A regional education authority is equipping its technical colleges with desktop robot arms and buys them by open tender, about 1,000 a year. Students build the arm, program it, take it apart and hand it on to the next class. The product is a six-axis servo robot arm, supplied as a kit. It should show how an industrial handling arm works, with its moving parts in plain view.

Students have hex keys, screwdrivers, small spanners and thread lock. Anything that needs a press or a curing adhesive must arrive already joined. Any servo must be replaceable with the same hand tools. The arm works indoors, dry, and may hold a load still while a teacher explains.

The colleges already own the lesson boards, controllers and supplies, so the arm must fit them.

The maker is a light-engineering firm. It has sheet-metal, machining, moulding and printing capacity in house or nearby, finishing subcontractors, and the usual catalogue suppliers of drives, bearings, fasteners and cable.

| Item | Target or limit |
|---|---|
| Load at the tool face | 100 g, at any reach |
| Level reach, turning axis to tool face | at least 280 mm |
| Picking, tool pointing straight down | tool face 40 mm above the board, 250 mm from the turning axis |
| Turn of the whole arm | at least 160° |
| Mass without controller | at most 800 g |
| Feet | within 100 × 90 mm |
| Lesson board | four M3 threads on a 78 × 58 mm rectangle |
| Supply | 6 V, fused at 10 A |
| Control | six three-pin plugs at 2.54 mm pitch; 0.5 to 2.5 ms pulses at 50 Hz |

**Design reasoning**

The arm faces -y, x runs across it, and "near" means the +x side. Link masses are my estimates with servos, to be weighed: upper arm and linkage 81 g, elbow 95 g, tube and fork 88 g, wrist cradle 28 g.

**1. What the servos must hold**

A standard 6 V servo stalls at 1.47 N m. I allow half, 0.73 N m, for holding. A micro servo gives 0.27 and 0.14 N m. Four standard servos drive the base, shoulder, elbow and forearm roll. Two micro servos drive wrist pitch and tool roll, where each gram costs most.

**2. Keeping the elbow's servo off the elbow**

With a servo on the elbow, the shoulder servo carries the whole arm's moment. At the brief's reach, 240 mm from the shoulder, that is up to 9.81 × (0.1 × 0.24 + 0.116 × 0.22 + 0.15 × 0.112 + 0.081 × 0.056) = 0.70 N m, which leaves almost nothing of the 0.73. Instead both servos face each other on the shoulder axis. The far one swings the upper arm. The near one turns a 32 mm crank, and a rod parallel to the 112 mm upper arm tilts the forearm 1:1. The moment is then split:

- Shoulder, upper arm level: 0.311 kg × 9.81 × 0.112 m + 0.081 × 9.81 × 0.056 = 0.39 N m.
- Elbow, forearm level, with all 116 g of forearm and wrist counted at the pitch axis: 0.1 × 9.81 × 0.198 + 0.116 × 9.81 × 0.18 = 0.40 N m.

The price is elbow travel: 102.5°, ending 2° before the rod meets its servo's gear deck.

The rod is 6 × 2 mm. Crank and rod close to 26° at one end of travel, so stall puts 1.47 / (0.032 × sin 26°) = 105 N in it. It buckles at π² × 70,000 × 4 / 112² = 220 N.

**3. A turntable that does not hang on a servo**

Even with everything beyond the shoulder counted at full reach, the tilting moment is about 0.39 kg × 9.81 × 0.328 m = 1.3 N m. One 25 × 37 × 7 mm ball bearing takes it, as a couple of about 40 N across its 31 mm mean diameter. The inner race is pressed on a hub screwed to the base. The outer race is bonded into a ring under the turret.

The base servo stands upside down in the turret, with its horn fixed to the hub. Placed in the base, it would lift the turret floor from 34 to at least 44 mm, because it measures 43.7 mm from case bottom to horn face. In the turret it uses the space between the cheeks and sets the shoulder's place: 40 mm forward and 78 mm up, the 19 mm arm hub passes the servo's corner by 1 mm.

The base and shoulder splines slide in their horns with no centre screw. Bearings locate those links endwise, and nothing needs shimming.

**4. Making two thin plates act as one arm**

Two 2 mm plates joined only at the elbow would leave the far one to resist a sideways push alone. A turned hub on the shoulder axis joins them. Its near end runs on a small bearing carried by the elbow servo's centre screw. I expect about 0.2 mm of give per newton at the tool, still to be tested.

**5. Carrying the forearm through a turning joint**

The roll servo sits behind the elbow, where it partly balances the forearm. Its shaft runs in a 7 × 13 mm flanged bearing in the housing's front wall, so the servo does not carry the overhang alone. With the load bound of decision 2, the moment at that bearing is 0.35 N m. Over the 36 mm back to the servo's boss, that is about 10 N on the servo.

A 20 × 1.5 mm tube joins elbow and wrist. Collared plugs in its bored ends take radial screws, so tube and wrist come off with a hex key.

**6. A wrist supported on both sides**

A fork carries the pitch servo on one arm and an idle bearing in the other, so the micro servo's shaft is not a cantilever. The cradle between them holds the tool servo, whose bare spline is the tool face. That servo's case is centred lengthwise in the cradle, which puts its spline 5.4 mm to one side of the pitch axis. The controller has to allow for it.

**7. Pivots that students can tighten hard**

In each elbow, rod and idle pivot, a screw clamps the bearing's inner ring against a bush or spacer. Tightening it fully does not bind the joint.

**Making, at 1,000 a year**

- Frame, links, fork and cradle: 5052-H32 sheet, 2 mm (cradle 1.5 mm), laser-cut and bent. Dies would not pay at this volume, and a laser takes changes between batches. Inside bend radius is one thickness. Slots along the base and turret bends leave less metal to fold. Bearing seats are reamed; those that must line up across a U are reamed after bending.
- Hubs, shaft, plugs, bushes and spacers: 6061-T6 bar, turned so that each fit is cut in one chucking with its shoulder.
- Bearing ring: 6061-T6 plate, laser-cut, then milled and bored in one set-up.
- Forearm: 6063-T6 tube, sawn, bored and cross-drilled.
- All the made parts are anodised black.
- Shoulder, elbow and roll servo screws go into M4 threads tapped straight through 2 mm sheet. They are limited to 0.45 N m, with thread lock; about four times that strips them. Students' tools cannot measure it, so the kit needs a torque key set to it.

**Bought parts**

Six servos, five horns, the turntable bearing, seven small bearings, five brass standoffs, three clinch nuts, screws, nuts, lacing cord, plugs, extension leads and spiral wrap.

**Leads**

All wiring runs outside. The wrist leads follow the tube in spiral wrap and are tied to the housing and the far plate, each time with three turns of 0.8 mm lacing cord. The cord comes cut to 200 mm and is knotted in a bow by hand: the turns take 80 mm, and the ends tuck into the wrap. A service loop hangs between the far cheek and the base servo: 161 mm long, where the shoulder needs 145. Six keyed plugs end the harness.

**Assembly**

1. At the works: press bearings, bushes and clinch nuts; bond the turntable bearing into its ring.
2. Centre the servos. Join ring and turret, screw the hub to the base, then lower in the base servo on its plate. The spline centres the plate before it is screwed down.
3. Build the shoulder from the near side: elbow servo, crank and rod, near plate with hub, far plate. Drive the screws through the far cheek's window. The far servo goes in last.
4. Build the elbow with its roll drive, whose horn sits one tooth off the middle toward the near side. Pin it to the plates and connect the rod.
5. Fit the tube, then the finished wrist. Tie the leads, screw down the feet and store the travel limits.

For service, the shoulder servo slides out after four screws. The elbow servo needs the shoulder opened. The roll servo comes out behind, once the tube, end screw and housing screws are off. The base servo needs the arm taken off, which I accept for the low shoulder. The tool servo comes out after its two screws and one cradle standoff, the pitch servo once the cradle is off.

**Check against the brief**

- 100 g load: met on static torque, 0.39 and 0.40 N m against 0.73, and at wrist pitch at most 0.128 × 9.81 × 0.019 = 0.02 N m against 0.14. Servo heating in a long hold is to be tested.
- Level reach 280 mm: met, 328. With the elbow at its most open, the tool face is √(250² + 143²) = 288 mm from the shoulder, plus 40.
- Picking at 250 mm: met on the joint angles. The links are long enough: with the upper arm 60° forward and the forearm 31° down, it reaches about 300 mm at 40 mm height. At 34.5° forward and 44.5° down, the tool face is 40 + 112 × sin 34.5° + 179.5 × cos 44.5° + 19 × sin 44.5° + 5.4 = 250 mm out and 78 + 112 × cos 34.5° - 179.5 × sin 44.5° + 19 × cos 44.5° - 18 = 40 mm up. The pitch axis is level only with the forearm rolled 90°. With the horn in the middle, that is the very end of the roll servo's nominal travel, and a servo that falls short tilts the tool. The roll horn therefore sits one spline tooth off the middle, which adds 360 / 25 = 14.4° at that end and takes it from the other; the controller has to allow for it. The pitch servo's lead starts 34.5 mm off the roll axis, so the added turn takes at most 34.5 × 0.251 = 9 mm more of it: 201 + 9 = 210 mm, where 233 hang free.
- Turn 160°: met, 180.
- Mass 800 g: met on an estimate of 690.
- Feet: met, 87 × 80 mm. Slots 3.4 mm wide sit on 78 × 58 mm. The arm must be screwed down, as it tips at full reach.
- Supply: 6 V met. The 10 A limit is passed once the four standard servos and one micro servo stall together (4 × 2.5 + 0.7 = 10.7 A; all six draw 11.4 A), and the fuse may then open. Servos draw nearly as much on starting, so programs must start them in turn. Holding uses at most half the stall torque, and so about half the current: 11.4 / 2 = 5.7 A. Normal running is to be tested.
- Control: met at the plugs, six of them; each servo takes the stated pulses for 180°. Whether the colleges' controllers can hold the offsets and limits given here must be asked of the buyer: the elbow's -77.5 to 25° is a difference between two channels. If they cannot, the linkage needs hard stops.
- Hand tools: met, with the access limits above, except for the 0.45 N m limit, which stays open until the kit has its torque key. Cable ties would need cutters for their tails in building, and again for each change of a wrist servo, whose lead passes through both. The lacing cord is knotted by hand, and a pull on its end opens it; its grip on the moving leads is to be tested.
- Rebuilding by each class: not shown. Aluminium threads, lock nuts and the micro servos' plastic lugs wear; a trial of repeated builds has to set the spares.
- Moving parts in view: met, as no cover hides the links or rod. From the near side the turret's cheek hides much of the crank, which is seen from above.

Other weak spots: there are no brakes, so the arm sags when power goes and must be propped before switching off. There are no limit switches, so the controller must keep the crank within its range and the arm off the table and turret. The near side of the upper arm rides on the elbow servo's shaft, where wear is to be tested.

design.py (build123d, millimetres) builds the pieces and their assembly, and ends with product, the parts list, where each made piece names the folder of its shop programs. Its other words: bodies: what moves as one, the first standing still; joins: how the copies of a body hold; joints: a tree, each at 0 in the pose drawn; loops: pins that close a linkage; cables: drawn only; order: each copy with the way it comes from, and how far; show: about six seconds of the product at work; stands: false if it is held, hung or bolted down; mounted: what a wall, door or bench holds; yearly: how many are made in a year; spec: the ratings, loads, sizes and flows of such a product; drives: what moves each axis; tools: tool points with their payload; tolerances: datums, sizes and fits that matter, by piece. Part 1 of 2:

FILE: design.py
"""Six-axis desktop servo arm: black anodised sheet frame, four standard and two micro servos."""
import math
from functools import cache

from build123d import *


LEAN, DIP, ROLL, SWING = 38.5, 0.5, 6, 90  # upper arm back from upright, forearm nose down, fork, cradle

# Sheet and screws. A bend's inside radius is one thickness, the least that 5052 takes
SHEET, THIN, K_FACTOR = 2, 1.5, 0.38
BEND = 2 * SHEET  # outside radius
M2, M2_5, M3, M4 = 2, 2.5, 3, 4
M2_CLEAR, M3_CLEAR, M3_CLOSE, M4_CLOSE = 2.4, 3.4, 3.2, 4.3
M3_FLOAT = 4  # a hole whose play lets a servo's plate find the shaft that the servo drives
TAP_DRILL = {M3: 2.5, M4: 3.3}
SUNK_HEAD, SUNK_HOLE = 6.72, 4  # ISO 10642 M3; the wide hole leaves a land under the countersink
NUT, LOCK_NUT, M4_NUT = 2.4, 4, 3.2
CLINCH_D = 4.2  # hole for the self-clinching M3 nut, which needs 4.8 from its middle to an edge

# Every pivot's screw clamps its bearing's inner ring against a bush, which is pressed into the sheet, or against a spacer
BUSH_D, BUSH_L, BUSH_SPIGOT_D, BUSH_SPIGOT_L, PIVOT_BORE = 6, 1, CLINCH_D + 0.03, 1, 3.1
SPACER_D, SPACER_L = 5, 3

# Standard servo (40.8 x 20 x 38, 25T spline, lugs 48.5 x 10); heights are from the lugs' seating face
SERVO_L, SERVO_W, SERVO_MID, SERVO_DEPTH = 40.8, 20, 10.2, 29
LUG_L, LUG_W, LUG_T, LUG_PITCH, LUG_ACROSS, LUG_HOLE = 54.5, 18.6, 2.5, 48.5, 10, 4.3
CAP_TOP, DECK_TOP, BOSS_TOP, SPLINE_TOP = 5.5, 8, 8.8, 13.7
SPLINE_D, SPLINE_TEETH, LEAD_DEPTH = 5.9, 25, 23.5
SERVO_LUGS = [(SERVO_MID + i * LUG_PITCH / 2, j * LUG_ACROSS / 2) for i in (-1, 1) for j in (-1, 1)]
CASE_SCREWS = [(SERVO_MID + i * 17.8, j * 7.2) for i in (-1, 1) for j in (-1, 1)]
CASE_SCREW_SEAT, CASE_SCREW_L = -SERVO_DEPTH + 1.2, 20
WINDOW_L, WINDOW_W, WINDOW_R = 41.2, 20.5, 1.5

# Disc horn (20 across, four M3 on a 14 circle)
HORN_D, HORN_T, HORN_HUB, HORN_H, HORN_PCD, HORN_FACE = 20, 2, 7.9, 5, 14, 14.7
HORN_BACK = HORN_FACE - HORN_T
HORN_HOLES = [(HORN_PCD / 2, 0), (0, HORN_PCD / 2), (-HORN_PCD / 2, 0), (0, -HORN_PCD / 2)]
HORN_POCKET, HORN_RIM_D, HORN_RIM = HORN_D + 0.05, 22, 1  # what a horn drives is centred on the horn's rim
SPLINE_FLOAT = 0.4  # the base and shoulder splines slide in their horns with no centre screw: bearings locate those links, and nothing is shimmed

# Micro servo (MG90S, 22.8 x 12.2 x 28.5, 20T spline, lugs 28 apart)
MICRO_L, MICRO_W, MICRO_MID, MICRO_DEPTH, MICRO_LUG_L, MICRO_PITCH = 22.8, 12.2, 5.4, 20.5, 32.2, 28
MICRO_BOSS_TOP, MICRO_TOP, MICRO_SPLINE_D, MICRO_TEETH, MICRO_LEAD_DEPTH = 8, 11.5, 4.8, 20, 16.5
MICRO_LUGS = [MICRO_MID - MICRO_PITCH / 2, MICRO_MID + MICRO_PITCH / 2]
MICRO_WINDOW_L, MICRO_WINDOW_W = 23.2, 12.6
MICRO_HORN_BACK, MICRO_HORN_T, MICRO_HORN_HUB, MICRO_HORN_H, MICRO_HORN_HOLE = 10.9, 1.3, 6.8, 3.5, 8.5

# Bearings: bore, outside, width, inner ring, flange, flange's thickness
B6805 = (25, 37, 7, 28.8, 0, 0)
F623 = (3, 10, 4, 5.2, 11.5, 1)
F693 = (3, 8, 4, 4.8, 9.5, 0.9)
MF83 = (3, 8, 3, 4.8, 9.2, 0.6)
MF137 = (7, 13, 4, 8.9, 14.2, 0.8)
B693 = (3, 8, 4, 4.8, 0, 0)
PRESS, SLIP, LEAD_IN = -0.01, 0.02, 0.3  # seats are cut this much off the ring's size, and countersunk

# Base
BASE_H, BASE_HALF, BASE_END, DECK_FRONT, DECK_REAR = 21, 32.5, 40, -17, 37
FOOT_IN, FOOT_OUT, FOOT_SLOT_X, FOOT_SLOT_Y, FOOT_SLOT_L = 18.5, 43.5, 39, 29, 10.5
DECK_SLOT_Y, DECK_SLOT_L, DECK_SLOT_W, FOOT_BEND_SLOT_W = 11, 29, 4.5, 3.2
PILOT_HOLE = 7  # takes the bearing hub's spigot

# Turntable. The inner race is pressed on the hub (m6), which takes up most of the bearing's clearance. The outer race is bonded
# into the ring's seat, and lies between the ring's lip and the turret's floor; the screws pull up on solid posts
HUB_SHOULDER, HUB_SHOULDER_D, HUB_D, HUB_SPIGOT_D, HUB_SPIGOT_L = 6, 28.5, B6805[0] + 0.015, PILOT_HOLE - 0.2, 1.8
RACE_Z = BASE_H + HUB_SHOULDER
FLOOR_Z = RACE_Z + B6805[2]
RACE_HOLE, RING_D, RING_LIP, RING_SEAT, RING_EAR, RING_POST_D = 33, 41, 2, 2.5, 8, 7
RING_H, RING_BORE = RING_LIP + B6805[2], B6805[1] + 0.03
POST_H, POST_R, POST_ANGLES = 7, 22.6, (68, 112, 212, 328)
POSTS = [(POST_R * math.cos(math.radians(a)), POST_R * math.sin(math.radians(a))) for a in POST_ANGLES]
SHELF_POSTS = POSTS[:3]  # the fourth screw ends in a nut on the floor, under the push rod's path
SHELF_Z = FLOOR_Z + SHEET + POST_H
HUB_H, HUB_SEAT = FLOOR_Z - BASE_H, SHELF_Z + SHEET - HORN_FACE - SPLINE_FLOAT - BASE_H
HUB_DRILL, HUB_DRILL_DEPTH = 8, 5

# Turret
TURRET_HALF, TURRET_FRONT, TURRET_REAR = 28.7, -31, 29
SHOULDER_Y, SHOULDER_Z, CHEEK_R, SERVO_SLOPE = -40, 78, 23, 43
TURRET_SLOT_L, TURRET_SLOT_W = 22, 3.2

# Parallelogram
ARM, LEVER, ARM_HUB_R, ARM_END_R = 112, 32, 16, 9
CRANK_EYE_R, ROD_W, ROD_EYE_R = 5, 6, 5.8
ELBOW_Y = SHOULDER_Y + ARM * math.sin(math.radians(LEAN))
ELBOW_Z = SHOULDER_Z + ARM * math.cos(math.radians(LEAN))
CRANK_X = TURRET_HALF - HORN_BACK  # faces toward -x
FAR_X = SPLINE_FLOAT - CRANK_X - SHEET
NEAR_X = TURRET_HALF - HORN_FACE - SPACER_L
ARM_X, ARM_HALF = (FAR_X + NEAR_X + SHEET) / 2, (NEAR_X + SHEET - FAR_X) / 2
ROD_X = CRANK_X + SHEET + BUSH_L + MF83[2]  # outer face of the rod's bearings
ARM_WINDOW_X, ARM_WINDOW_D = 59, 13.5

# Arm hub. It joins both plates into one link on the shoulder's axis, so that they bear a twist edgewise as a pair
ARM_HUB_X = FAR_X + SHEET + HORN_T
ARM_HUB_D, ARM_HUB_L, ARM_HUB_BORE, ARM_HUB_COLLAR, ARM_HUB_THREAD, IDLER_HOLE = 19, NEAR_X - ARM_HUB_X, 6.5, 2, 7, SPACER_D + 0.6

# Elbow housing, from the elbow's axis
HOUSE_HALF = ARM_HALF + BUSH_L + F623[2] - F623[5]
HOUSE_FRONT, HOUSE_LOW, HOUSE_HIGH, RISE = -23, 7, 29, 19
HOUSE_HOLES = [(-12, 17.7, 9.5), (-0.5, 11.5, 7), (10, 9.7, 5), (18.2, 9.7, 3.5), (17, 0, 4), (34.8, 24, 3)]
ROLL_PLATE_Y, TAB_END, TAB_LOW, TAB_HIGH = 21.5, 33, 3.5, 21
TAB_HALF = HOUSE_HALF - SHEET
TAB_SCREWS = [(28, 6.5), (28, 16.8)]
ROD_BUSH_L = ROD_X - MF83[2] - ARM_X - HOUSE_HALF

# Forearm tube. Its ends are bored, and go over the plugs up to their collars
TUBE_D, TUBE_WALL, TUBE_L, TUBE_Y, TUBE_SCREW, TUBE_CLOCK = 20, 1.5, 94, -25.5, 8, 15  # the tube's screws stand 15 degrees off the fork
TUBE_BORE, TUBE_BORE_L = 17.4, 14
PLUG_D, PLUG_L, PLUG_COLLAR, PLUG_CHAMFER = TUBE_BORE - 0.02, 14, 1, 0.5
TUBE_END_Y = TUBE_Y - TUBE_L - 2 * PLUG_COLLAR
ROLL_BEARING_Y = HOUSE_FRONT - MF137[5]
REAR_NOSE_D, REAR_NOSE, REAR_BORE_END = 8.8, ROLL_BEARING_Y - TUBE_Y, 5
FRONT_NOSE_D, FRONT_NOSE, FRONT_BORE, FRONT_BORE_L = 7, 6, 6, 10
DOG_W, DOG_H, DOG_GAP = 2.5, 1.6, 4  # two dogs on the front plug's nose clock the fork

# Roll shaft. A hexagon drives the rear plug, and an end screw draws the plug and the bearing's inner ring against its shoulder
SHAFT_FLANGE_T, SHAFT_BODY_D, SHAFT_D, SHAFT_HEX, SHAFT_HEX_L, SHAFT_THREAD = 3.5, 8.2, MF137[0] - 0.005, 6, 9, 9
SHAFT_POCKET_D, SHAFT_POCKET, SOCKET_HEX = 6.2, 2, SHAFT_HEX + 0.05
SHAFT_Y = ROLL_PLATE_Y + SHEET - HORN_FACE
SHAFT_SHOULDER, SHAFT_L = SHAFT_Y - ROLL_BEARING_Y - MF137[2], SHAFT_Y - TUBE_Y + PLUG_L - 0.5

# Wrist
FORK_Y = TUBE_END_Y - FRONT_NOSE
FORK_HALF, FORK_WEB, FORK_W, FORK_REACH, FORK_TIP, DRIVER_HOLE = 18, 17, 20, 52, 12.5, 4.5
CRADLE_HALF, CRADLE_W, CRADLE_FACE, CRADLE_BACK = 9.5, 36, -8, 10.5
CRADLE_POSTS = [(-15, 7.2), (15, 7.2)]
CRADLE_DROP = MICRO_HORN_BACK + CRADLE_HALF - THIN - FORK_HALF
TOOL_DROP = 1  # the tool servo sits under the pitch horn's screw

# Harness: the wrapped bundle on the arm, and the cords that tie it to the far side, each in three turns side by side
BUNDLE_D, TIE_SPAN, TIE_W, TIE_T = 5.4, 5.8, 2.4, 0.8
WIRE_D, DRILL_POINT = 1.3, 118


# ---------------------------------------------------------------- sketches and features that pieces share

def outline(corners):
    """A polygon; a corner with a third number is rounded by it."""
    with BuildSketch() as s:
        Polygon(*[c[:2] for c in corners], align=None)
        for x, y, radius in (c for c in corners if len(c) == 3):
            fillet(s.vertices().sort_by_distance((x, y, 0))[0], radius)
    return s.sketch


def both_sides(half):
    """The corners of an outline that is symmetric about x = 0."""
    return half + [(-x, *rest) for x, *rest in reversed(half)]


def link_outline(length, r0, r1):
    """Two circles and their tangents."""
    sin = (r0 - r1) / length
    cos = math.sqrt(1 - sin * sin)
    with BuildSketch() as s:
        with BuildLine():
            big = ThreePointArc((r0 * sin, r0 * cos), (-r0, 0), (r0 * sin, -r0 * cos))
            small = ThreePointArc((length + r1 * sin, -r1 * cos), (length + r1, 0), (length + r1 * sin, r1 * cos))
            Line(big @ 1, small @ 0)
            Line(small @ 1, big @ 0)
        make_face()
    return s.sketch


def servo_window():
    """Window for a standard servo, about its shaft, with notches for the ribs on its lugs."""
    with BuildSketch() as s:
        with Locations((SERVO_MID, 0)):
            RectangleRounded(WINDOW_L, WINDOW_W, WINDOW_R)
            SlotOverall(WINDOW_L + 9, 2.2)
    return s.sketch


def spline_outline(d, teeth):
    radii = [d / 2, d / 2 - 0.25] * teeth
    return outline([(r * math.cos(k * math.pi / teeth), r * math.sin(k * math.pi / teeth)) for k, r in enumerate(radii)])


def bend(middle, first, second, length, thickness=SHEET):
    """A square bend about an axis through middle, between two outward directions."""
    with BuildPart() as p:
        with BuildSketch(Plane(middle, first, Vector(first).cross(Vector(second)))):
            Circle(2 * thickness)
            Circle(thickness, mode=Mode.SUBTRACT)
            Rectangle(3 * thickness, 3 * thickness, align=Align.MIN, mode=Mode.INTERSECT)
        extrude(amount=length / 2, both=True)
    return p.part


def bend_slot(middle, first, second, length, width):
    """A slot that is cut along a bend line, as it fans out in the bend."""
    out, along = (Vector(first) + Vector(second)).normalized(), Vector(first).cross(Vector(second))
    straight, bulge = (length - width) / 2, length / 2 + width / 6
    with BuildPart() as p:
        for reach in (SHEET / 2, BEND + 0.5):
            half = reach * math.tan(width / 2 / (SHEET * (1 + K_FACTOR)))
            with BuildSketch(Plane(Vector(middle) + out * reach, along, out)):
                with BuildLine():
                    for s in (-1, 1):
                        Line((-s * straight, s * half), (s * straight, s * half))
                        Bezier((s * straight, s * half), (s * bulge, s * half), (s * bulge, -s * half), (s * straight, -s * half))
                make_face()
        loft(ruled=True)
    return p.part


def seat(d):
    """The sizes of a reamed hole in sheet, with its lead-in."""
    return {"radius": d / 2, "counter_sink_radius": d / 2 + LEAD_IN, "depth": SHEET, "counter_sink_angle": 90}


def drilled(d, depth):
    """A blind hole with the drill's point, from z = 0 down."""
    point = d / 2 / math.tan(math.radians(DRILL_POINT / 2))
    with BuildPart() as p:
        revolve(Plane.XZ * outline([(0, 0), (0, -depth - point), (d / 2, -depth), (d / 2, 0)]), Axis.Z)
    return p.part


def run_out(size):
    """How much deeper than its thread a blind hole is drilled."""
    return size / 2 + 0.5


def blind_thread(size, depth):
    """A tapped hole, from z = 0 down."""
    with BuildPart() as p:
        add(drilled(TAP_DRILL[size], depth + run_out(size)))
        Cylinder(size / 2, depth, align=(Align.CENTER, Align.CENTER, Align.MAX))
    return p.part


def horn_rim(bore):
    """Corners of the rim that a horn sits in, from the bore outward; the horn's face lies on z = 0."""
    r = HORN_POCKET / 2
    return [(bore / 2, 0), (r, 0), (r, LEAD_IN - HORN_RIM), (r + LEAD_IN, -HORN_RIM), (HORN_RIM_D / 2, -HORN_RIM)]


def bush(length):
    """Its collar stands on the sheet, z = 0."""
    r = BUSH_D / 2
    with BuildPart() as p:
        revolve(Plane.XZ * outline([(PIVOT_BORE / 2, -BUSH_SPIGOT_L), (BUSH_SPIGOT_D / 2, -BUSH_SPIGOT_L), (BUSH_SPIGOT_D / 2, 0), (r, 0),
                                    (r, length - LEAD_IN), (r - LEAD_IN, length), (PIVOT_BORE / 2, length)]), Axis.Z)
    return p.part


def make_pivot_bush():
    return bush(BUSH_L)


def make_rod_bush():
    return bush(ROD_BUSH_L)


def make_pivot_spacer():
    with BuildPart() as p:
        Cylinder(SPACER_D / 2, SPACER_L, align=(Align.CENTER, Align.CENTER, Align.MIN))
        Hole(PIVOT_BORE / 2)
    return p.part


# ---------------------------------------------------------------- base and turntable

def base_deck():
    edge = BASE_HALF - BEND
    with BuildSketch() as s:
        add(outline(both_sides([(9, DECK_FRONT, 1), (11, DECK_FRONT + 3, 1), (21, DECK_FRONT + 3, 1), (23, DECK_FRONT, 1), (edge, DECK_FRONT),
                                (edge, DECK_REAR), (15, DECK_REAR, 1), (13, DECK_REAR - 2.5, 1)])))
        Circle(PILOT_HOLE / 2, mode=Mode.SUBTRACT)
        with Locations(*HORN_HOLES):
            Circle(M3_CLEAR / 2, mode=Mode.SUBTRACT)
    return s.sketch


def base_wall():
    top = BASE_H - BEND
    with BuildSketch() as s:
        add(outline([(-BASE_END, BEND), (BASE_END, BEND), (BASE_END, 12, 4), (DECK_REAR, top), (-21, top), (-22.5, 19, 0.5),
                     (-35.5, 12.2, 0.5), (-35.5, 10.4), (-BASE_END, 8.5, 2)]))
        with Locations((-26, 11.5)):
            Circle(M3 / 2, mode=Mode.SUBTRACT)
    return s.sketch


def base_foot(end):
    """The front foot (end -1) tapers on both edges, the rear foot (end 1) on its inner edge."""
    root, taper = BASE_HALF + SHEET, 2.5
    with BuildSketch() as s:
        add(outline([(root, end * FOOT_IN), (FOOT_OUT, end * (FOOT_IN + taper), 2.5),
                     (FOOT_OUT, end * (BASE_END - (taper if end < 0 else 0)), 2.5), (root, end * BASE_END)]))
        with Locations((FOOT_SLOT_X, end * FOOT_SLOT_Y)):
            SlotOverall(FOOT_SLOT_L, M3_CLEAR, rotation=90, mode=Mode.SUBTRACT)
    return s.sketch


def make_base():
    with BuildPart() as p:
        extrude(Plane.YZ.offset(BASE_HALF) * base_wall(), amount=SHEET, dir=(-1, 0, 0))
        x, z = BASE_HALF - BEND, BASE_H - BEND
        add(bend((x, (DECK_FRONT + DECK_REAR) / 2, z), (1, 0, 0), (0, 0, 1), DECK_REAR - DECK_FRONT))
        add(bend_slot((x, DECK_SLOT_Y, z), (1, 0, 0), (0, 0, 1), DECK_SLOT_L, DECK_SLOT_W), mode=Mode.SUBTRACT)
        for end in (-1, 1):
            x = BASE_HALF + SHEET
            add(bend((x, end * (FOOT_IN + BASE_END) / 2, BEND), (-1, 0, 0), (0, 0, -1), BASE_END - FOOT_IN))
            add(bend_slot((x, end * FOOT_SLOT_Y, BEND), (-1, 0, 0), (0, 0, -1), FOOT_SLOT_L, FOOT_BEND_SLOT_W), mode=Mode.SUBTRACT)
            extrude(base_foot(end), amount=SHEET)
        mirror(about=Plane.YZ)
        extrude(Plane.XY.offset(BASE_H - SHEET) * base_deck(), amount=SHEET)
    return p.part


def make_bearing_hub():
    r, pocket, spigot = HUB_D / 2, HORN_POCKET / 2, HUB_SPIGOT_D / 2
    with BuildPart() as p:
        revolve(Plane.XZ * outline([(0, -HUB_SPIGOT_L), (spigot - 0.5, -HUB_SPIGOT_L), (spigot, 0.5 - HUB_SPIGOT_L), (spigot, 0), (HUB_SHOULDER_D / 2, 0),
                                    (HUB_SHOULDER_D / 2, HUB_SHOULDER), (r, HUB_SHOULDER), (r, HUB_H - 0.5), (r - 0.5, HUB_H), (pocket + 0.5, HUB_H),
                                    (pocket, HUB_H - 0.5), (pocket, HUB_SEAT), (0, HUB_SEAT)]), Axis.Z)
        add(Pos(0, 0, HUB_H) * drilled(HUB_DRILL, HUB_DRILL_DEPTH), mode=Mode.SUBTRACT)
        with Locations(*HORN_HOLES):
            Hole(M3_CLEAR / 2)
    return p.part


def bearing_ring_outline():
    with BuildSketch() as s:
        Circle(RING_D / 2)
        for angle in POST_ANGLES:
            with Locations(Rot(0, 0, angle) * Pos(POST_R / 2, 0)):
                SlotCenterToCenter(POST_R, RING_EAR)
    return s.sketch


def make_bearing_ring():
    with BuildPart() as p:
        extrude(bearing_ring_outline(), amount=RING_LIP + RING_SEAT)
        Hole(RACE_HOLE / 2)
        with Locations((0, 0, RING_LIP + RING_SEAT)):
            Hole(RING_BORE / 2, RING_SEAT)
        with Locations(*POSTS):
            Cylinder(RING_POST_D / 2, RING_H, align=(Align.CENTER, Align.CENTER, Align.MIN))
            Hole(M3_CLEAR / 2)
    return p.part


# ---------------------------------------------------------------- turret

ON_CHEEK = Location((SHOULDER_Y, SHOULDER_Z, 0), -SERVO_SLOPE)  # a shoulder servo's place in the cheek's outline
# The cheeks and the roll servo's plate are tapped straight through, with no nuts. Their screws clamp plastic lugs and
# take 0.45 N m: 560 N holds three times the stall load, and is about a quarter of what strips 2 mm of thread.
CHEEK_TAPS = [tuple((ON_CHEEK * Pos(x, y)).position)[:2] for x, y in SERVO_LUGS]


def turret_floor():
    edge = TURRET_HALF - BEND
    with BuildSketch() as s:
        add(outline(both_sides([(11, -39, 2), (20, TURRET_FRONT, 2), (edge, TURRET_FRONT), (edge, TURRET_REAR)])))
        Circle(RACE_HOLE / 2, mode=Mode.SUBTRACT)
        with Locations(*POSTS, (-5, -34), (5, -34)):
            Circle(M3_CLEAR / 2, mode=Mode.SUBTRACT)
    return s.sketch


def turret_cheek():
    root = FLOOR_Z + BEND
    crown, step = (tuple((ON_CHEEK * Pos(along, CHEEK_R)).position)[:2] for along in (0, 29))
    with BuildSketch() as s:
        add(outline([(TURRET_FRONT, root), (TURRET_REAR, root), (TURRET_REAR, 43, 2), (19.5, 53.5, 2), (13.5, 53.5, 1), (-2.5, 70, 1), (*step, 2),
                     crown, (-49, 58)]))
        with Locations(ON_CHEEK):
            Circle(CHEEK_R)
            with Locations((-7, 14.2), (-7, -14.2), (2, 17.5), (2, -17.5)):
                Circle(M3 / 2, mode=Mode.SUBTRACT)
        add(ON_CHEEK * servo_window(), mode=Mode.SUBTRACT)
        with Locations((21, 47.3), (-7.5, 74.5)):
            Circle(M3 / 2, mode=Mode.SUBTRACT)
        with Locations((3, 56)):
            RectangleRounded(12.5, 3.8, 1, rotation=-46, mode=Mode.SUBTRACT)
    return s.sketch


def make_turret():
    with BuildPart() as p:
        extrude(Plane.YZ.offset(TURRET_HALF) * turret_cheek(), amount=SHEET, dir=(-1, 0, 0))
        with Locations(Plane.YZ), Locations(*CHEEK_TAPS):
            Hole(M4 / 2, 2 * TURRET_HALF)
        add(bend((TURRET_HALF - BEND, (TURRET_FRONT + TURRET_REAR) / 2, FLOOR_Z + BEND), (1, 0, 0), (0, 0, -1), TURRET_REAR - TURRET_FRONT))
        add(bend_slot((TURRET_HALF - BEND, 0, FLOOR_Z + BEND), (1, 0, 0), (0, 0, -1), TURRET_SLOT_L, TURRET_SLOT_W), mode=Mode.SUBTRACT)
        mirror(about=Plane.YZ)
        extrude(Plane.XY.offset(FLOOR_Z) * turret_floor(), amount=SHEET)
    return p.part


SHELF_HOLES = [(y, -x) for x, y in SERVO_LUGS]


def base_servo_plate_outline():  # its near edge is cut back to let the crank and the rod by
    with BuildSketch() as s:
        add(outline([(-11, -39.5, 2), (11, -39.5, 2), (13.5, -36.5, 2), (13.5, 26.5, 3), (-13.5, 26.5, 3), (-13.5, 3, 3), (-24, -7, 3), (-24, -22, 3)]))
        add(Rot(0, 0, -90) * servo_window(), mode=Mode.SUBTRACT)
        with Locations(*SHELF_POSTS):
            Circle(M3_FLOAT / 2, mode=Mode.SUBTRACT)
    return s.sketch


def make_base_servo_plate():
    with BuildPart() as p:
        extrude(base_servo_plate_outline(), amount=SHEET)
        with Locations(*SHELF_HOLES):
            Hole(M4_CLOSE / 2)
    return p.part


# ---------------------------------------------------------------- upper arm and linkage

def arm_plate_outline(centre_hole):
    with BuildSketch() as s:
        add(link_outline(ARM, ARM_HUB_R, ARM_END_R))
        for x, d in ((0, centre_hole), (ARM_WINDOW_X, ARM_WINDOW_D), (78, 6.5), (95, 3.5)):
            with Locations((x, 0)):
                Circle(d / 2, mode=Mode.SUBTRACT)
        with Locations((33, 0)):
            RectangleRounded(21, 4, 1, mode=Mode.SUBTRACT)
        with Locations((19, 11), (19, -11)):
            Circle(M3 / 2, mode=Mode.SUBTRACT)
    return s.sketch


def driven_plate_outline():
    with BuildSketch() as s:
        add(arm_plate_outline(HORN_HUB + 0.3))
        with Locations(*HORN_HOLES):
            Circle(M3_CLOSE / 2, mode=Mode.SUBTRACT)
    return s.sketch


def make_upper_arm_plate():  # the far plate, behind the shoulder's horn
    with BuildPart() as p:
        extrude(driven_plate_outline(), amount=SHEET)
        with Locations((ARM, 0, SHEET)):
            CounterSinkHole(**seat(CLINCH_D))
    return p.part


def make_idler_arm_plate():  # the near plate; its screws are sunk, as the crank's horn turns 1 mm away
    with BuildPart() as p:
        extrude(arm_plate_outline(IDLER_HOLE), amount=SHEET)
        with Locations((0, 0, SHEET)), Locations(*HORN_HOLES):
            CounterSinkHole(SUNK_HOLE / 2, SUNK_HEAD / 2, SHEET, 90)
        with Locations((ARM, 0, SHEET)):
            CounterSinkHole(**seat(CLINCH_D))
    return p.part


def make_arm_hub():  # its bore lets the idler screw and its driver through to the bearing
    r, ring, floor = ARM_HUB_D / 2, (B693[1] + PRESS) / 2, ARM_HUB_L - B693[2]
    with BuildPart() as p:
        revolve(Plane.XZ * outline([*horn_rim(ARM_HUB_BORE), (HORN_RIM_D / 2, ARM_HUB_COLLAR), (r, ARM_HUB_COLLAR), (r, ARM_HUB_L), (ring + LEAD_IN, ARM_HUB_L),
                                    (ring, ARM_HUB_L - LEAD_IN), (ring, floor), (ARM_HUB_BORE / 2, floor)]), Axis.Z)
        for end in (Rot(180, 0, 0), Pos(0, 0, ARM_HUB_L)):
            with Locations(end), Locations(*HORN_HOLES):
                add(blind_thread(M3, ARM_HUB_THREAD), mode=Mode.SUBTRACT)
    return p.part


def crank_outline():
    with BuildSketch() as s:
        add(link_outline(LEVER, HORN_D / 2 + 1, CRANK_EYE_R))
        Circle((HORN_HUB + 0.3) / 2, mode=Mode.SUBTRACT)
        with Locations(*HORN_HOLES):
            Circle(M3_CLOSE / 2, mode=Mode.SUBTRACT)
    return s.sketch


def make_crank():
    with BuildPart() as p:
        extrude(crank_outline(), amount=SHEET)
        with Locations((LEVER, 0, SHEET)):  # a bush goes into one end of this hole and a clinch nut into the other
            CounterSinkHole(**seat(CLINCH_D))
    return p.part


def push_rod_outline():
    with BuildSketch() as s:
        Rectangle(ARM, ROD_W, align=(Align.MIN, Align.CENTER))
        with Locations((0, 0), (ARM, 0)):
            Circle(ROD_EYE_R)
        fillet([v for v in s.vertices() if abs(abs(v.Y) - ROD_W / 2) < 0.01], 8)
    return s.sketch


def make_push_rod():
    with BuildPart() as p:
        extrude(push_rod_outline(), amount=SHEET)
        with Locations((0, 0, SHEET), (ARM, 0, SHEET)):
            CounterSinkHole(**seat(MF83[1] + PRESS))
    return p.part


# ---------------------------------------------------------------- elbow

def housing_front():
    with BuildSketch() as s:
        with Locations((0, (HOUSE_LOW + HOUSE_HIGH) / 2)):
            Rectangle(2 * (HOUSE_HALF - BEND), HOUSE_HIGH - HOUSE_LOW)
        with Locations((0, RISE + 1)):
            Circle(11.5)
    return s.sketch


def housing_side(rod_lug):
    root = HOUSE_FRONT + BEND
    with BuildSketch() as s:
        add(outline([(root, HOUSE_LOW), (-17.5, HOUSE_LOW), (-17, 5.3), (-2, -12.6, 9), (6.3, -6.5, 2), (15.3, -6.5, 2), (20.7, -3.2, 1.5), (21, 2, 2),
                     (32, 2, 2), (38, 9.5, 2), (38, 28, 2), (29.5, 28, 0.5), (26, 34.7, 3), (0, 34.7, 3), (-10.5, HOUSE_HIGH, 1), (root, HOUSE_HIGH)]))
        if rod_lug:
            add(Location((LEVER, 0, 0), 110) * link_outline(6, 5, 4))
        for y, z, d in HOUSE_HOLES:
            with Locations((y, z)):
                Circle(d / 2, mode=Mode.SUBTRACT)
        with Locations(*TAB_SCREWS):
            Circle(M3_FLOAT / 2, mode=Mode.SUBTRACT)
        with Locations((12, 22)):
            RectangleRounded(18, 7.5, 1, mode=Mode.SUBTRACT)
        with Locations((34.8, 14.5)):
            SlotOverall(9, 2.6, rotation=90, mode=Mode.SUBTRACT)
    return s.sketch


def make_elbow_housing():
    with BuildPart() as p:
        extrude(Plane.XZ.offset(-HOUSE_FRONT) * housing_front(), amount=SHEET, dir=(0, 1, 0))
        with Locations(Plane.XZ.offset(-HOUSE_FRONT)), Locations((0, RISE)):
            CounterSinkHole(**seat(MF137[1] + PRESS))
        for side in (-1, 1):
            add(bend((side * (HOUSE_HALF - BEND), HOUSE_FRONT + BEND, (HOUSE_LOW + HOUSE_HIGH) / 2), (side, 0, 0), (0, -1, 0), HOUSE_HIGH - HOUSE_LOW))
            extrude(Plane.YZ.offset(side * HOUSE_HALF) * housing_side(side > 0), amount=SHEET, dir=(-side, 0, 0))
            with Locations(Plane((side * HOUSE_HALF, 0, 0), z_dir=(side, 0, 0))):
                CounterSinkHole(**seat(F623[1] + PRESS))
        with Locations(Plane((HOUSE_HALF, LEVER, 0), z_dir=(1, 0, 0))):  # the rod's bush and clinch nut
            CounterSinkHole(**seat(CLINCH_D))
    return p.part


ROLL_TAPS = [(y, RISE + x) for x, y in SERVO_LUGS]


def roll_plate_face():
    root = TAB_HALF - BEND
    with BuildSketch() as s:
        add(outline(both_sides([(root - 1, 0.5, 1), (root - 0.5, TAB_LOW), (root, TAB_LOW), (root, TAB_HIGH), (root - 0.8, TAB_HIGH),
                                (root - 0.8, TAB_HIGH + 2), (15, TAB_HIGH + 2, 1), (15, 61.5, 1), (11, 65.5, 1)])))
        add(Location((0, RISE, 0), 90) * servo_window(), mode=Mode.SUBTRACT)
        with Locations((-8.7, 59.7), (8.7, 59.7)):
            SlotOverall(7.2, 3, rotation=90, mode=Mode.SUBTRACT)
    return s.sketch


def roll_plate_tab():
    root = ROLL_PLATE_Y + BEND
    return outline([(root, TAB_LOW), (TAB_END, TAB_LOW, 4), (TAB_END, TAB_HIGH, 1.5), (root, TAB_HIGH)])


def make_roll_servo_plate():
    with BuildPart() as p:
        extrude(Plane.XZ.offset(-ROLL_PLATE_Y) * roll_plate_face(), amount=SHEET, dir=(0, 1, 0))
        with Locations(Plane.XZ.offset(-ROLL_PLATE_Y)), Locations(*ROLL_TAPS):
            Hole(M4 / 2)
        for side in (-1, 1):
            add(bend((side * (TAB_HALF - BEND), ROLL_PLATE_Y + BEND, (TAB_LOW + TAB_HIGH) / 2), (side, 0, 0), (0, -1, 0), TAB_HIGH - TAB_LOW))
            extrude(Plane.YZ.offset(side * TAB_HALF) * roll_plate_tab(), amount=SHEET, dir=(-side, 0, 0))
        with Locations(Plane.YZ), Locations(*TAB_SCREWS):
            Hole(M3 / 2)
    return p.part


# ---------------------------------------------------------------- forearm

def make_roll_shaft():
    body, r = SHAFT_BODY_D / 2, SHAFT_D / 2
    with BuildPart() as p:
        revolve(Plane.XZ * outline([*horn_rim(0), (HORN_RIM_D / 2, SHAFT_FLANGE_T), (body, SHAFT_FLANGE_T), (body, SHAFT_SHOULDER), (r, SHAFT_SHOULDER),
                                    (r, SHAFT_L - 0.7), (r - 0.7, SHAFT_L), (0, SHAFT_L)]), Axis.Z)
        with BuildSketch(Plane.XY.offset(SHAFT_L)):
            Circle(SHAFT_D)
            RegularPolygon(SHAFT_HEX / 2, 6, major_radius=False, mode=Mode.SUBTRACT)
        extrude(amount=-SHAFT_HEX_L, mode=Mode.SUBTRACT)
        add(Pos(0, 0, SHAFT_L) * blind_thread(M4, SHAFT_THREAD), mode=Mode.SUBTRACT)
        add(Rot(180, 0, 0) * drilled(SHAFT_POCKET_D, SHAFT_POCKET), mode=Mode.SUBTRACT)  # room for the horn's centre screw
        with Locations(*HORN_HOLES):
            Hole(M3_CLEAR / 2)
    return p.part


def plug_profile(nose_d, nose):
    """Half section of a tube plug: its collar's outer face is z = 0, its nose points down."""
    r = PLUG_D / 2
    return outline([(0, -nose), (nose_d / 2, -nose), (nose_d / 2, 0), (TUBE_D / 2, 0), (TUBE_D / 2, PLUG_COLLAR), (r, PLUG_COLLAR),
                    (r, PLUG_L - PLUG_CHAMFER), (r - PLUG_CHAMFER, PLUG_L), (0, PLUG_L)])


def make_rear_plug():
    with BuildPart() as p:
        revolve(Plane.XZ * plug_profile(REAR_NOSE_D, REAR_NOSE), Axis.Z)
        with Locations(Plane((0, 0, -REAR_NOSE), z_dir=(0, 0, -1))):
            CounterSinkHole(MF137[0] / 2, MF137[0] / 2 + LEAD_IN, REAR_NOSE + REAR_BORE_END, 90)
        with BuildSketch():
            RegularPolygon(SOCKET_HEX / 2, 6, major_radius=False)
        extrude(amount=PLUG_L, mode=Mode.SUBTRACT)
        with Locations(Plane.XZ), Locations((0, TUBE_SCREW)):
            Hole(M3 / 2)
    return p.part


def make_front_plug():
    with BuildPart() as p:
        revolve(Plane.XZ * plug_profile(FRONT_NOSE_D, FRONT_NOSE), Axis.Z)
        with BuildSketch(Plane.XY.offset(-FRONT_NOSE)):
            Circle(FRONT_NOSE_D / 2)
            Circle(DOG_GAP / 2, mode=Mode.SUBTRACT)
            Rectangle(2 * FRONT_NOSE_D, DOG_W, mode=Mode.INTERSECT)
        extrude(amount=-DOG_H)
        Hole(M3 / 2)
        add(Pos(0, 0, PLUG_L) * drilled(FRONT_BORE, FRONT_BORE_L), mode=Mode.SUBTRACT)
        with Locations(Rot(0, 0, TUBE_CLOCK)), Locations(Plane.XZ), Locations((0, TUBE_SCREW)):
            Hole(M3 / 2)
    return p.part


TUBE_HOLES = (TUBE_SCREW - PLUG_COLLAR, TUBE_L + PLUG_COLLAR - TUBE_SCREW)


def make_forearm_tube():
    with BuildPart() as p:
        with BuildSketch():
            Circle(TUBE_D / 2)
            Circle(TUBE_D / 2 - TUBE_WALL, mode=Mode.SUBTRACT)
        extrude(amount=TUBE_L)
        with Locations(Rot(180, 0, 0), Pos(0, 0, TUBE_L)):
            CounterSinkHole(TUBE_BORE / 2, TUBE_BORE / 2 + LEAD_IN, TUBE_BORE_L, 90)
        with Locations(Plane.XZ), Locations(*[(0, z) for z in TUBE_HOLES]):
            Hole(M3_CLOSE / 2)
    return p.part


# ---------------------------------------------------------------- wrist

def fork_web():
    with BuildSketch() as s:
        Rectangle(FORK_WEB, 2 * (FORK_HALF - BEND))
        Circle(TUBE_D / 2 + 0.3)
        Circle(M3_CLOSE / 2, mode=Mode.SUBTRACT)
        RectangleRounded(FRONT_NOSE_D + 0.6, DOG_W + 0.15, 0.3, mode=Mode.SUBTRACT)  # takes the plug's dogs
        with Locations((0, 7)):
            SlotOverall(7, 3.3, rotation=90, mode=Mode.SUBTRACT)
    return s.sketch


def fork_arm(servo):
    half, web, tip = FORK_W / 2, FORK_WEB / 2, -FORK_REACH - FORK_TIP
    with BuildSketch() as s:
        add(outline([(web, -BEND), (-web, -BEND), (-half, -10, 12), (-half, -19, 1), (1.5 - half, -20.5, 1), (1.5 - half, -32.5, 1), (-half, -34, 1),
                     (-half, tip, 9), (half, tip, 9), (half, -10, 12)]))
        with Locations((5.3, -20)), GridLocations(0, 6.6, 1, 3):
            Circle(M3 / 2, mode=Mode.SUBTRACT)
        with Locations((-4, -20)):
            SlotOverall(10.5, 3, rotation=90, mode=Mode.SUBTRACT)
        if servo:
            with Locations((0, MICRO_MID - FORK_REACH)):
                RectangleRounded(MICRO_WINDOW_W, MICRO_WINDOW_L, 0.5, mode=Mode.SUBTRACT)
        with Locations(*[(0, y - FORK_REACH) for y in MICRO_LUGS]):  # the idle arm lets the screws through on a straight driver
            Circle((M2_CLEAR if servo else DRIVER_HOLE) / 2, mode=Mode.SUBTRACT)
    return s.sketch


def make_wrist_fork():
    with BuildPart() as p:
        extrude(Plane.XY.offset(-FORK_HALF) * fork_arm(False), amount=SHEET)
        with Locations(Plane((0, -FORK_REACH, -FORK_HALF), z_dir=(0, 0, -1))):  # a slip fit: the bearing goes in, and comes out, on its screw
            CounterSinkHole(**seat(F693[1] + SLIP))
        extrude(Plane.XZ * fork_web(), amount=SHEET, dir=(0, -1, 0))
        for side in (-1, 1):
            add(bend((0, -BEND, side * (FORK_HALF - BEND)), (0, 1, 0), (0, 0, side), FORK_WEB))
        extrude(Plane.XY.offset(FORK_HALF - SHEET) * fork_arm(True), amount=SHEET)
    return p.part


def cradle_face():
    with BuildSketch() as s:
        Rectangle(CRADLE_W, 2 * (CRADLE_HALF - 2 * THIN))
        with Locations((0, -TOOL_DROP)), GridLocations(MICRO_PITCH, 0, 2, 1):
            Circle(M2_CLEAR / 2, mode=Mode.SUBTRACT)
    return s.sketch


def cradle_flange(horn):
    root, half = CRADLE_FACE + 2 * THIN, CRADLE_W / 2
    with BuildSketch() as s:
        add(outline(both_sides([(half, root), (half, CRADLE_BACK, 3), (11, CRADLE_BACK, 2), (8, 7, 2)])))
        with Locations(*CRADLE_POSTS):
            Circle(M3_CLOSE / 2, mode=Mode.SUBTRACT)
        if horn:
            Circle((MICRO_HORN_HUB + 0.2) / 2, mode=Mode.SUBTRACT)
            with GridLocations(2 * MICRO_HORN_HOLE, 0, 2, 1):
                Circle(M2_CLEAR / 2, mode=Mode.SUBTRACT)
    return s.sketch


def make_wrist_cradle():
    with BuildPart() as p:
        extrude(Plane.XY.offset(-CRADLE_HALF) * cradle_flange(False), amount=THIN)
        Hole(CLINCH_D / 2)
        for side in (-1, 1):
            add(bend((0, CRADLE_FACE + 2 * THIN, side * (CRADLE_HALF - 2 * THIN)), (0, -1, 0), (0, 0, side), CRADLE_W, THIN))
        extrude(Plane.XZ.offset(-CRADLE_FACE) * cradle_face(), amount=THIN, dir=(0, 1, 0))
        with Locations((0, CRADLE_FACE + THIN)):  # the tool servo's window runs out through both bends, which leaves no strip beside it
            Box(MICRO_WINDOW_L, 2 * THIN, 2 * CRADLE_HALF, mode=Mode.SUBTRACT)
        extrude(Plane.XY.offset(CRADLE_HALF - THIN) * cradle_flange(True), amount=THIN)
    return p.part


# ---------------------------------------------------------------- bought units

def make_servo_case():
    """About the shaft, which points up; z = 0 is the lugs' seating face."""
    with BuildPart() as p:
        with BuildSketch(Plane.XY.offset(-SERVO_DEPTH)), Locations((SERVO_MID, 0)):
            RectangleRounded(SERVO_L, SERVO_W, 1.5)
        extrude(amount=SERVO_DEPTH + CAP_TOP)
        chamfer(p.edges().group_by(Axis.Z)[0], 0.8)
        far = SERVO_MID + SERVO_L / 2
        extrude(Plane.XZ * outline([(far - 4.5, CAP_TOP), (far, CAP_TOP - 1.8), (far, CAP_TOP)]), amount=SERVO_W, both=True, mode=Mode.SUBTRACT)
        for seam in (-SERVO_DEPTH + 5.5, -6):  # bottom cover and gear cap
            with BuildSketch(Plane.XY.offset(seam)), Locations((SERVO_MID, 0)):
                Rectangle(SERVO_L + 1, SERVO_W + 1)
                RectangleRounded(SERVO_L - 0.5, SERVO_W - 0.5, 1.25, mode=Mode.SUBTRACT)
            extrude(amount=0.3, mode=Mode.SUBTRACT)
        with BuildSketch(), Locations((SERVO_MID, 0)):  # lugs
            RectangleRounded(LUG_L, LUG_W, 1.5)
        extrude(amount=-LUG_T)
        with Locations(*SERVO_LUGS):
            Hole(LUG_HOLE / 2, LUG_T)
        rib = outline(both_sides([(SERVO_L / 2 + 4, 0), (SERVO_L / 2, 2.5)]))
        extrude(Plane.XZ * Pos(SERVO_MID, 0) * rib, amount=0.7, both=True)
        with BuildSketch(Plane.XY.offset(CAP_TOP)):  # deck over the gears
            Circle(9)
            with Locations((10, 0)):
                RectangleRounded(20, 17, 1.5)
        extrude(amount=DECK_TOP - CAP_TOP)
        with Locations((0, 0, DECK_TOP)):
            Cylinder(6.5, BOSS_TOP - DECK_TOP, align=(Align.CENTER, Align.CENTER, Align.MIN))
        with Locations((0, 0, BOSS_TOP)):
            Hole(3.05, BOSS_TOP - 2)
        with BuildSketch(Plane.YZ.offset(SERVO_MID - SERVO_L / 2 + 1)), Locations((0, -LEAD_DEPTH)):  # grommet
            RectangleRounded(6.2, 3.8, 0.8)
        extrude(amount=-5.5)
        with Locations((SERVO_MID, 0, -SERVO_DEPTH)):  # gate mark in the bottom cover
            Hole(0.8, 0.3)
        with Locations((14.3, 0, DECK_TOP)):  # recess for the label
            Box(9, 14.5, 0.4, mode=Mode.SUBTRACT)
        with Locations(Plane.XY.offset(CASE_SCREW_SEAT)), Locations(*CASE_SCREWS):
            Cylinder(2.1, 2, align=(Align.CENTER, Align.CENTER, Align.MAX), mode=Mode.SUBTRACT)
            Cylinder(M2 / 2, CASE_SCREW_L + 1, align=(Align.CENTER, Align.CENTER, Align.MIN), mode=Mode.SUBTRACT)
    return p.part


def splined_output(d, teeth, boss, top, thread):
    with BuildPart() as p:
        with BuildSketch(Plane.XY.offset(2)):
            Circle(d / 2 + 0.05)
        extrude(amount=boss - 2)
        extrude(Plane.XY.offset(boss) * spline_outline(d, teeth), amount=top - boss)
        with Locations((0, 0, top)):
            Hole(thread / 2, 2.4 * thread)
    return p.part


def make_servo_output():
    return splined_output(SPLINE_D, SPLINE_TEETH, BOSS_TOP, SPLINE_TOP, M3)


def make_disc_horn(holes=M3):
    """In the servo's coordinates; its four holes are tapped, or plain."""
    with BuildPart() as p:
        with Locations((0, 0, HORN_FACE)):
            Cylinder(HORN_D / 2, HORN_T, align=(Align.CENTER, Align.CENTER, Align.MAX))
            Cylinder(HORN_HUB / 2, HORN_H, align=(Align.CENTER, Align.CENTER, Align.MAX))
            Hole(M3_CLOSE / 2)
            with Locations(*HORN_HOLES):
                Hole(holes / 2)
        extrude(Plane.XY.offset(SPLINE_TOP) * spline_outline(SPLINE_D + 0.02, SPLINE_TEETH), amount=-HORN_H, mode=Mode.SUBTRACT)
    return p.part


def make_micro_case():
    with BuildPart() as p:
        with BuildSketch(Plane.XY.offset(-MICRO_DEPTH)), Locations((MICRO_MID, 0)):
            RectangleRounded(MICRO_L, MICRO_W, 0.7)
        extrude(amount=MICRO_DEPTH + 3)
        for seam in (-MICRO_DEPTH + 4.5, -4.5):
            with BuildSketch(Plane.XY.offset(seam)), Locations((MICRO_MID, 0)):
                Rectangle(MICRO_L + 1, MICRO_W + 1)
                RectangleRounded(MICRO_L - 0.4, MICRO_W - 0.4, 0.5, mode=Mode.SUBTRACT)
            extrude(amount=0.2, mode=Mode.SUBTRACT)
        with BuildSketch():  # lugs, slit to their pilot holes for 2.2 tapping screws
            with Locations((MICRO_MID, 0)):
                RectangleRounded(MICRO_LUG_L, MICRO_W - 1.2, 0.7)
            with Locations(*[(x, 0) for x in MICRO_LUGS]):
                Circle(0.85, mode=Mode.SUBTRACT)
            with Locations((MICRO_MID, 0)), GridLocations(MICRO_LUG_L, 0, 2, 1):
                Rectangle(MICRO_LUG_L - MICRO_PITCH, 0.8, mode=Mode.SUBTRACT)
        extrude(amount=-LUG_T)
        Cylinder(5.8, MICRO_BOSS_TOP, align=(Align.CENTER, Align.CENTER, Align.MIN))
        with Locations((6.2, 0)):
            Cylinder(2.7, MICRO_BOSS_TOP - 0.6, align=(Align.CENTER, Align.CENTER, Align.MIN))
        with Locations((0, 0, MICRO_BOSS_TOP)):
            Hole(MICRO_SPLINE_D / 2 + 0.1, MICRO_BOSS_TOP - 2)
        with Locations((MICRO_MID, 0, -MICRO_DEPTH)), GridLocations(19.2, 8.6, 2, 2):  # wells of the case screws
            Hole(1.2, 0.8)
        with Locations((MICRO_MID - MICRO_L / 2, 0, -MICRO_LEAD_DEPTH)):  # notch for the lead
            Box(1.6, 4.4, 1.6, mode=Mode.SUBTRACT)
    return p.part


def make_micro_output():
    return splined_output(MICRO_SPLINE_D, MICRO_TEETH, MICRO_BOSS_TOP, MICRO_TOP, M2_5)


def make_micro_horn():
    with BuildPart() as p:
        with BuildSketch(Plane.XY.offset(MICRO_HORN_BACK)):
            SlotOverall(2 * MICRO_HORN_HOLE + 5, 5)
            Circle(MICRO_HORN_HUB / 2 + 0.6)
        extrude(amount=MICRO_HORN_T)
        with Locations((0, 0, MICRO_HORN_BACK + MICRO_HORN_T)):
            Cylinder(MICRO_HORN_HUB / 2, MICRO_HORN_H, align=(Align.CENTER, Align.CENTER, Align.MAX))
            Hole(1.35)
            with GridLocations(2 * MICRO_HORN_HOLE, 0, 2, 1):
                Hole(M2 / 2)
        extrude(Plane.XY.offset(MICRO_TOP) * spline_outline(MICRO_SPLINE_D + 0.02, MICRO_TEETH), amount=-MICRO_HORN_H, mode=Mode.SUBTRACT)
    return p.part


def inner_ring(size):
    bore, _, width, ring, _, _ = size
    with BuildPart() as p:
        with BuildSketch():
            Circle(ring / 2)
            Circle(bore / 2, mode=Mode.SUBTRACT)
        extrude(amount=width)
    return p.part


def outer_ring(size):
    """With its shields; the flange, if any, lies on z = 0."""
    _, outside, width, ring, flange, lip = size
    r, gap, land = outside / 2, ring / 2 + 0.1, max(outside / 2 - 0.05 * outside, ring / 2 + 0.5) if not flange else outside / 2 - 0.4
    rim = [(flange / 2, 0), (flange / 2, lip), (r, lip)] if flange else [(r - 0.3, 0), (r, 0.3)]
    with BuildPart() as p:
        revolve(Plane.XZ * outline([(gap, 0.3), (land, 0.3), (land, 0), *rim, (r, width - 0.2), (r - 0.2, width), (land, width),
                                    (land, width - 0.3), (gap, width - 0.3)]), Axis.Z)
    return p.part


@cache
def cap_screw(d, length):
    head, key = {M3: (5.5, 2.5), M4: (7, 3)}[d]
    with BuildPart() as p:
        Cylinder(head / 2, d, align=(Align.CENTER, Align.CENTER, Align.MIN))
        chamfer(p.edges().sort_by(Axis.Z)[-1], d / 10)
        Cylinder(d / 2, length, align=(Align.CENTER, Align.CENTER, Align.MAX))
        chamfer(p.edges().sort_by(Axis.Z)[0], 0.12 * d)
        with BuildSketch(Plane.XY.offset(d)):
            RegularPolygon(key / 2, 6, major_radius=False)
        extrude(amount=-0.55 * d, mode=Mode.SUBTRACT)
    return p.part

@cache
def round_head_screw(d, length, head, height, key=0, point=0.12):
    """A button head with a hexagon socket, or without a key size a pan head with a cross recess."""
    rim, crown = (0.15 * height, 0.22 * head) if key else (0.45 * height, 0.29 * head)
    with BuildPart() as p:
        with BuildSketch(Plane.XZ):
            with BuildLine():
                Polyline((crown, height), (0, height), (0, -length), (d / 2 - min(point, 0.4) * d, -length), (d / 2, point * d - length),
                         (d / 2, 0), (head / 2, 0), (head / 2, rim))
                RadiusArc((head / 2, rim), (crown, height), -0.55 * head)
            make_face()
        revolve(axis=Axis.Z)
        with BuildSketch(Plane.XY.offset(height)):
            if key:
                RegularPolygon(key / 2, 6, major_radius=False)
            else:
                Rectangle(0.52 * head, 0.13 * head)
                Rectangle(0.13 * head, 0.52 * head)
        extrude(amount=-0.6 * height, mode=Mode.SUBTRACT)
    return p.part


def button_screw(length):
    return round_head_screw(M3, length, 5.7, 1.65, 2)


def pan_screw(length):
    return round_head_screw(M3, length, 5.6, 2.4)


def make_sunk_screw(length):
    with BuildPart() as p:
        revolve(Plane.XZ * outline([(0, 0), (0, -length), (M3 / 2 - 0.3, -length), (M3 / 2, 0.3 - length), (M3 / 2, (M3 - SUNK_HEAD) / 2), (SUNK_HEAD / 2, 0)]), Axis.Z)
        with BuildSketch():
            RegularPolygon(1, 6, major_radius=False)
        extrude(amount=-1.1, mode=Mode.SUBTRACT)
    return p.part


END_SCREW_L = 8


def make_end_screw():
    """A button head with a flange."""
    with BuildPart() as p:
        add(round_head_screw(M4, END_SCREW_L, 7.6, 2.2, 2.5))
        Cylinder(4.7, 0.8, align=(Align.CENTER, Align.CENTER, Align.MIN))
    return p.part


def make_clinch_nut():
    with BuildPart() as p:
        Cylinder(3.15, 1.5, align=(Align.CENTER, Align.CENTER, Align.MIN))
        Cylinder(CLINCH_D / 2, 0.9, align=(Align.CENTER, Align.CENTER, Align.MAX))
        Hole(M3 / 2)
    return p.part


def make_lacing():
    """Cord wound round a land of the sheet, whose face is z = 0, and round the bundle that runs along y; the knot's ends are tucked into the wrap."""
    with BuildPart() as p:
        with BuildSketch(Plane.XZ):
            for grow, mode in ((TIE_T, Mode.ADD), (0, Mode.SUBTRACT)):
                add(outline(both_sides([(TIE_SPAN / 2 + grow, -SHEET - grow), (TIE_SPAN / 2 + grow, BUNDLE_D + grow, BUNDLE_D / 2 + grow)])), mode=mode)
        extrude(amount=TIE_W / 2, both=True)
        with Locations((0, 0, BUNDLE_D)):  # the knot
            Cylinder(1.6, 2.2, align=(Align.CENTER, Align.CENTER, Align.MIN))
        fillet(p.edges().sort_by(Axis.Z)[-1], 0.8)
    return p.part


@cache
def hexagon(flats, height, collar=0, d=M3):
    """A nut or standoff on z = 0; a lock nut has a collar."""
    with BuildPart() as p:
        with BuildSketch():
            RegularPolygon(flats / 2, 6, major_radius=False)
        extrude(amount=height)
        if collar:
            Cylinder(2.6, height + collar, align=(Align.CENTER, Align.CENTER, Align.MIN))
        Hole(d / 2)
    return p.part


PLUG_PITCH, PLUG_LENGTH, PLUG_HEIGHT = 2.54, 14, 2.7


def make_servo_plug():
    """JR housing, three contacts at 2.54, keyed by two bevels; the lead enters at x = 0."""
    with BuildPart() as p:
        extrude(Plane.YZ * outline(both_sides([(4, 0), (4, PLUG_HEIGHT - 0.7), (3.3, PLUG_HEIGHT)])), amount=PLUG_LENGTH, dir=(1, 0, 0))
        with Locations((PLUG_LENGTH, 0, PLUG_HEIGHT / 2)), GridLocations(0, PLUG_PITCH, 1, 3):
            Box(12, 0.9, 0.9, mode=Mode.SUBTRACT)
    return p.part


# ---------------------------------------------------------------- where things stand

def facing(origin, z_dir, x_dir=None):
    return Location(Plane(origin=origin, x_dir=x_dir, z_dir=z_dir))


FLIP = Rot(180, 0, 0)
SLOPE = (0, math.cos(math.radians(SERVO_SLOPE)), -math.sin(math.radians(SERVO_SLOPE)))
SHOULDER = facing((0, SHOULDER_Y, SHOULDER_Z), (1, 0, 0), (0, 1, 0))  # z is the product's x
UPPER_ARM = SHOULDER * Rot(0, 0, 90 - LEAN)
ARM_TOP = UPPER_ARM * Pos(ARM, 0, ARM_X)
CRANK = SHOULDER * Rot(0, 0, DIP)
ROD = CRANK * Pos(LEVER, 0) * Rot(0, 0, 90 - LEAN - DIP)
HOUSING = Location((ARM_X, ELBOW_Y, ELBOW_Z), (DIP, 0, 0))
FOREARM = HOUSING * Location((0, 0, RISE), (0, ROLL + TUBE_CLOCK, 0))
FORK = FOREARM * Location((0, FORK_Y, 0), (0, -TUBE_CLOCK, 0))
CRADLE = FORK * Location((0, -FORK_REACH, -CRADLE_DROP), SWING)

BASE_SERVO = facing((0, 0, SHELF_Z + SHEET), (0, 0, -1), (0, -1, 0))
SHOULDER_SERVO = facing((-TURRET_HALF, SHOULDER_Y, SHOULDER_Z), (1, 0, 0), SLOPE)
ELBOW_SERVO = facing((TURRET_HALF, SHOULDER_Y, SHOULDER_Z), (-1, 0, 0), SLOPE)
ROLL_SERVO = HOUSING * facing((0, ROLL_PLATE_Y + SHEET, RISE), (0, -1, 0), (0, 0, 1))
PITCH_SERVO = FORK * facing((0, -FORK_REACH, FORK_HALF), (0, 0, -1), (0, 1, 0))
TOOL_SERVO = CRADLE * facing((-MICRO_MID, CRADLE_FACE + THIN, -TOOL_DROP), (0, -1, 0), (1, 0, 0))
SERVOS = [BASE_SERVO, SHOULDER_SERVO, ELBOW_SERVO, ROLL_SERVO]
OUTPUTS = [BASE_SERVO, UPPER_ARM * Pos(0, 0, -TURRET_HALF), CRANK * Pos(0, 0, TURRET_HALF) * FLIP, ROLL_SERVO * Rot(0, 0, -ROLL - TUBE_CLOCK)]
BASE_HORN, SHOULDER_HORN = (place * Pos(0, 0, SPLINE_FLOAT) for place in OUTPUTS[:2])
CRANK_HORN, ROLL_HORN = OUTPUTS[2:]
PITCH_HORN = CRADLE * Pos(0, 0, CRADLE_DROP + FORK_HALF) * FLIP


def along_tube(y):
    """z points toward the wrist, y along the tube's upper screws."""
    return FOREARM * facing((0, y, 0), (0, -1, 0), (1, 0, 0))


REAR_PLUG = along_tube(TUBE_Y)
TUBE_END = along_tube(TUBE_END_Y) * Rot(0, 180, 0)
FRONT_PLUG = TUBE_END * Rot(0, 0, -TUBE_CLOCK)
ELBOW_PIVOTS = [ARM_TOP * FLIP, ARM_TOP]  # far and near, z outward
ROD_EYES = [ROD * Pos(x, 0, ROD_X) * FLIP for x in (0, ARM)]
IDLER_BEARING = UPPER_ARM * Pos(0, 0, NEAR_X - B693[2])
CRANK_EYE, ROD_LUG = CRANK * Pos(LEVER, 0, CRANK_X + SHEET), ROD * Pos(ARM, 0, ARM_X + HOUSE_HALF)  # on the faces toward the rod
WRIST_BEARING = CRADLE * Pos(0, 0, CRADLE_DROP - FORK_HALF - F693[5])
ROLL_BEARING = along_tube(ROLL_BEARING_Y) * FLIP
TUBE_SEATS = [plug * Pos(0, 0, TUBE_SCREW) * Rot(turn, 0, 0) * Pos(0, 0, TUBE_D / 2) for plug in (REAR_PLUG, TUBE_END) for turn in (-90, 90)]
TAB_SEATS = [HOUSING * facing((side * HOUSE_HALF, y, z), (side, 0, 0), (0, 0, 1)) for side in (-1, 1) for y, z in TAB_SCREWS]
HOUSING_TIE = HOUSING * facing((-HOUSE_HALF, 5.3, 10.5), (-1, 0, 0), (0, 10.5, -1.8))  # through two of the far side's holes
ARM_TIE = UPPER_ARM * Pos(ARM_WINDOW_X, -9.52, FAR_X) * FLIP * Rot(0, 0, 90)  # through the far plate's window and round its rear edge
PLUGS = [Location((160, 2, 0), 235) * Pos(0, 9 * (k - 2.5)) for k in range(6)]

if __name__ == "__main__":
    servo_case, servo_output, disc_horn = make_servo_case(), make_servo_output(), make_disc_horn()
    micro_case, micro_output, servo_plug, lacing = make_micro_case(), make_micro_output(), make_servo_plug(), make_lacing()
    pivot_bush, pivot_spacer, clinch_nut, sunk_screw = make_pivot_bush(), make_pivot_spacer(), make_clinch_nut(), make_sunk_screw(8)
    lock_nut, m4_nut = hexagon(5.5, NUT, collar=LOCK_NUT - NUT), hexagon(7, M4_NUT, d=M4)
    case_screw, tapping_screw = round_head_screw(M2, CASE_SCREW_L, 4, 1.6), round_head_screw(2.2, 9.5, 4.2, 1.8, point=0.8)
    assembly = Compound(children=[
        Location() * make_base(),  # Base-1
        Pos(0, 0, BASE_H) * make_bearing_hub(),  # Bearing hub-1
        Pos(0, 0, RACE_Z) * inner_ring(B6805),  # Base bearing inner ring-1
        Pos(0, 0, RACE_Z) * outer_ring(B6805),  # Base bearing outer ring-1
        Pos(0, 0, RACE_Z - RING_LIP) * make_bearing_ring(),  # Bearing ring-1
        Location() * make_turret(),  # Turret-1
        Pos(0, 0, SHELF_Z) * make_base_servo_plate(),  # Base servo plate-1
        UPPER_ARM * Pos(0, 0, FAR_X + SHEET) * FLIP * make_upper_arm_plate(),  # Upper arm plate-1
        UPPER_ARM * Pos(0, 0, NEAR_X) * make_idler_arm_plate(),  # Idler arm plate-1
        UPPER_ARM * Pos(0, 0, ARM_HUB_X) * make_arm_hub(),  # Arm hub-1
        CRANK * Pos(0, 0, CRANK_X) * make_crank(),  # Crank-1
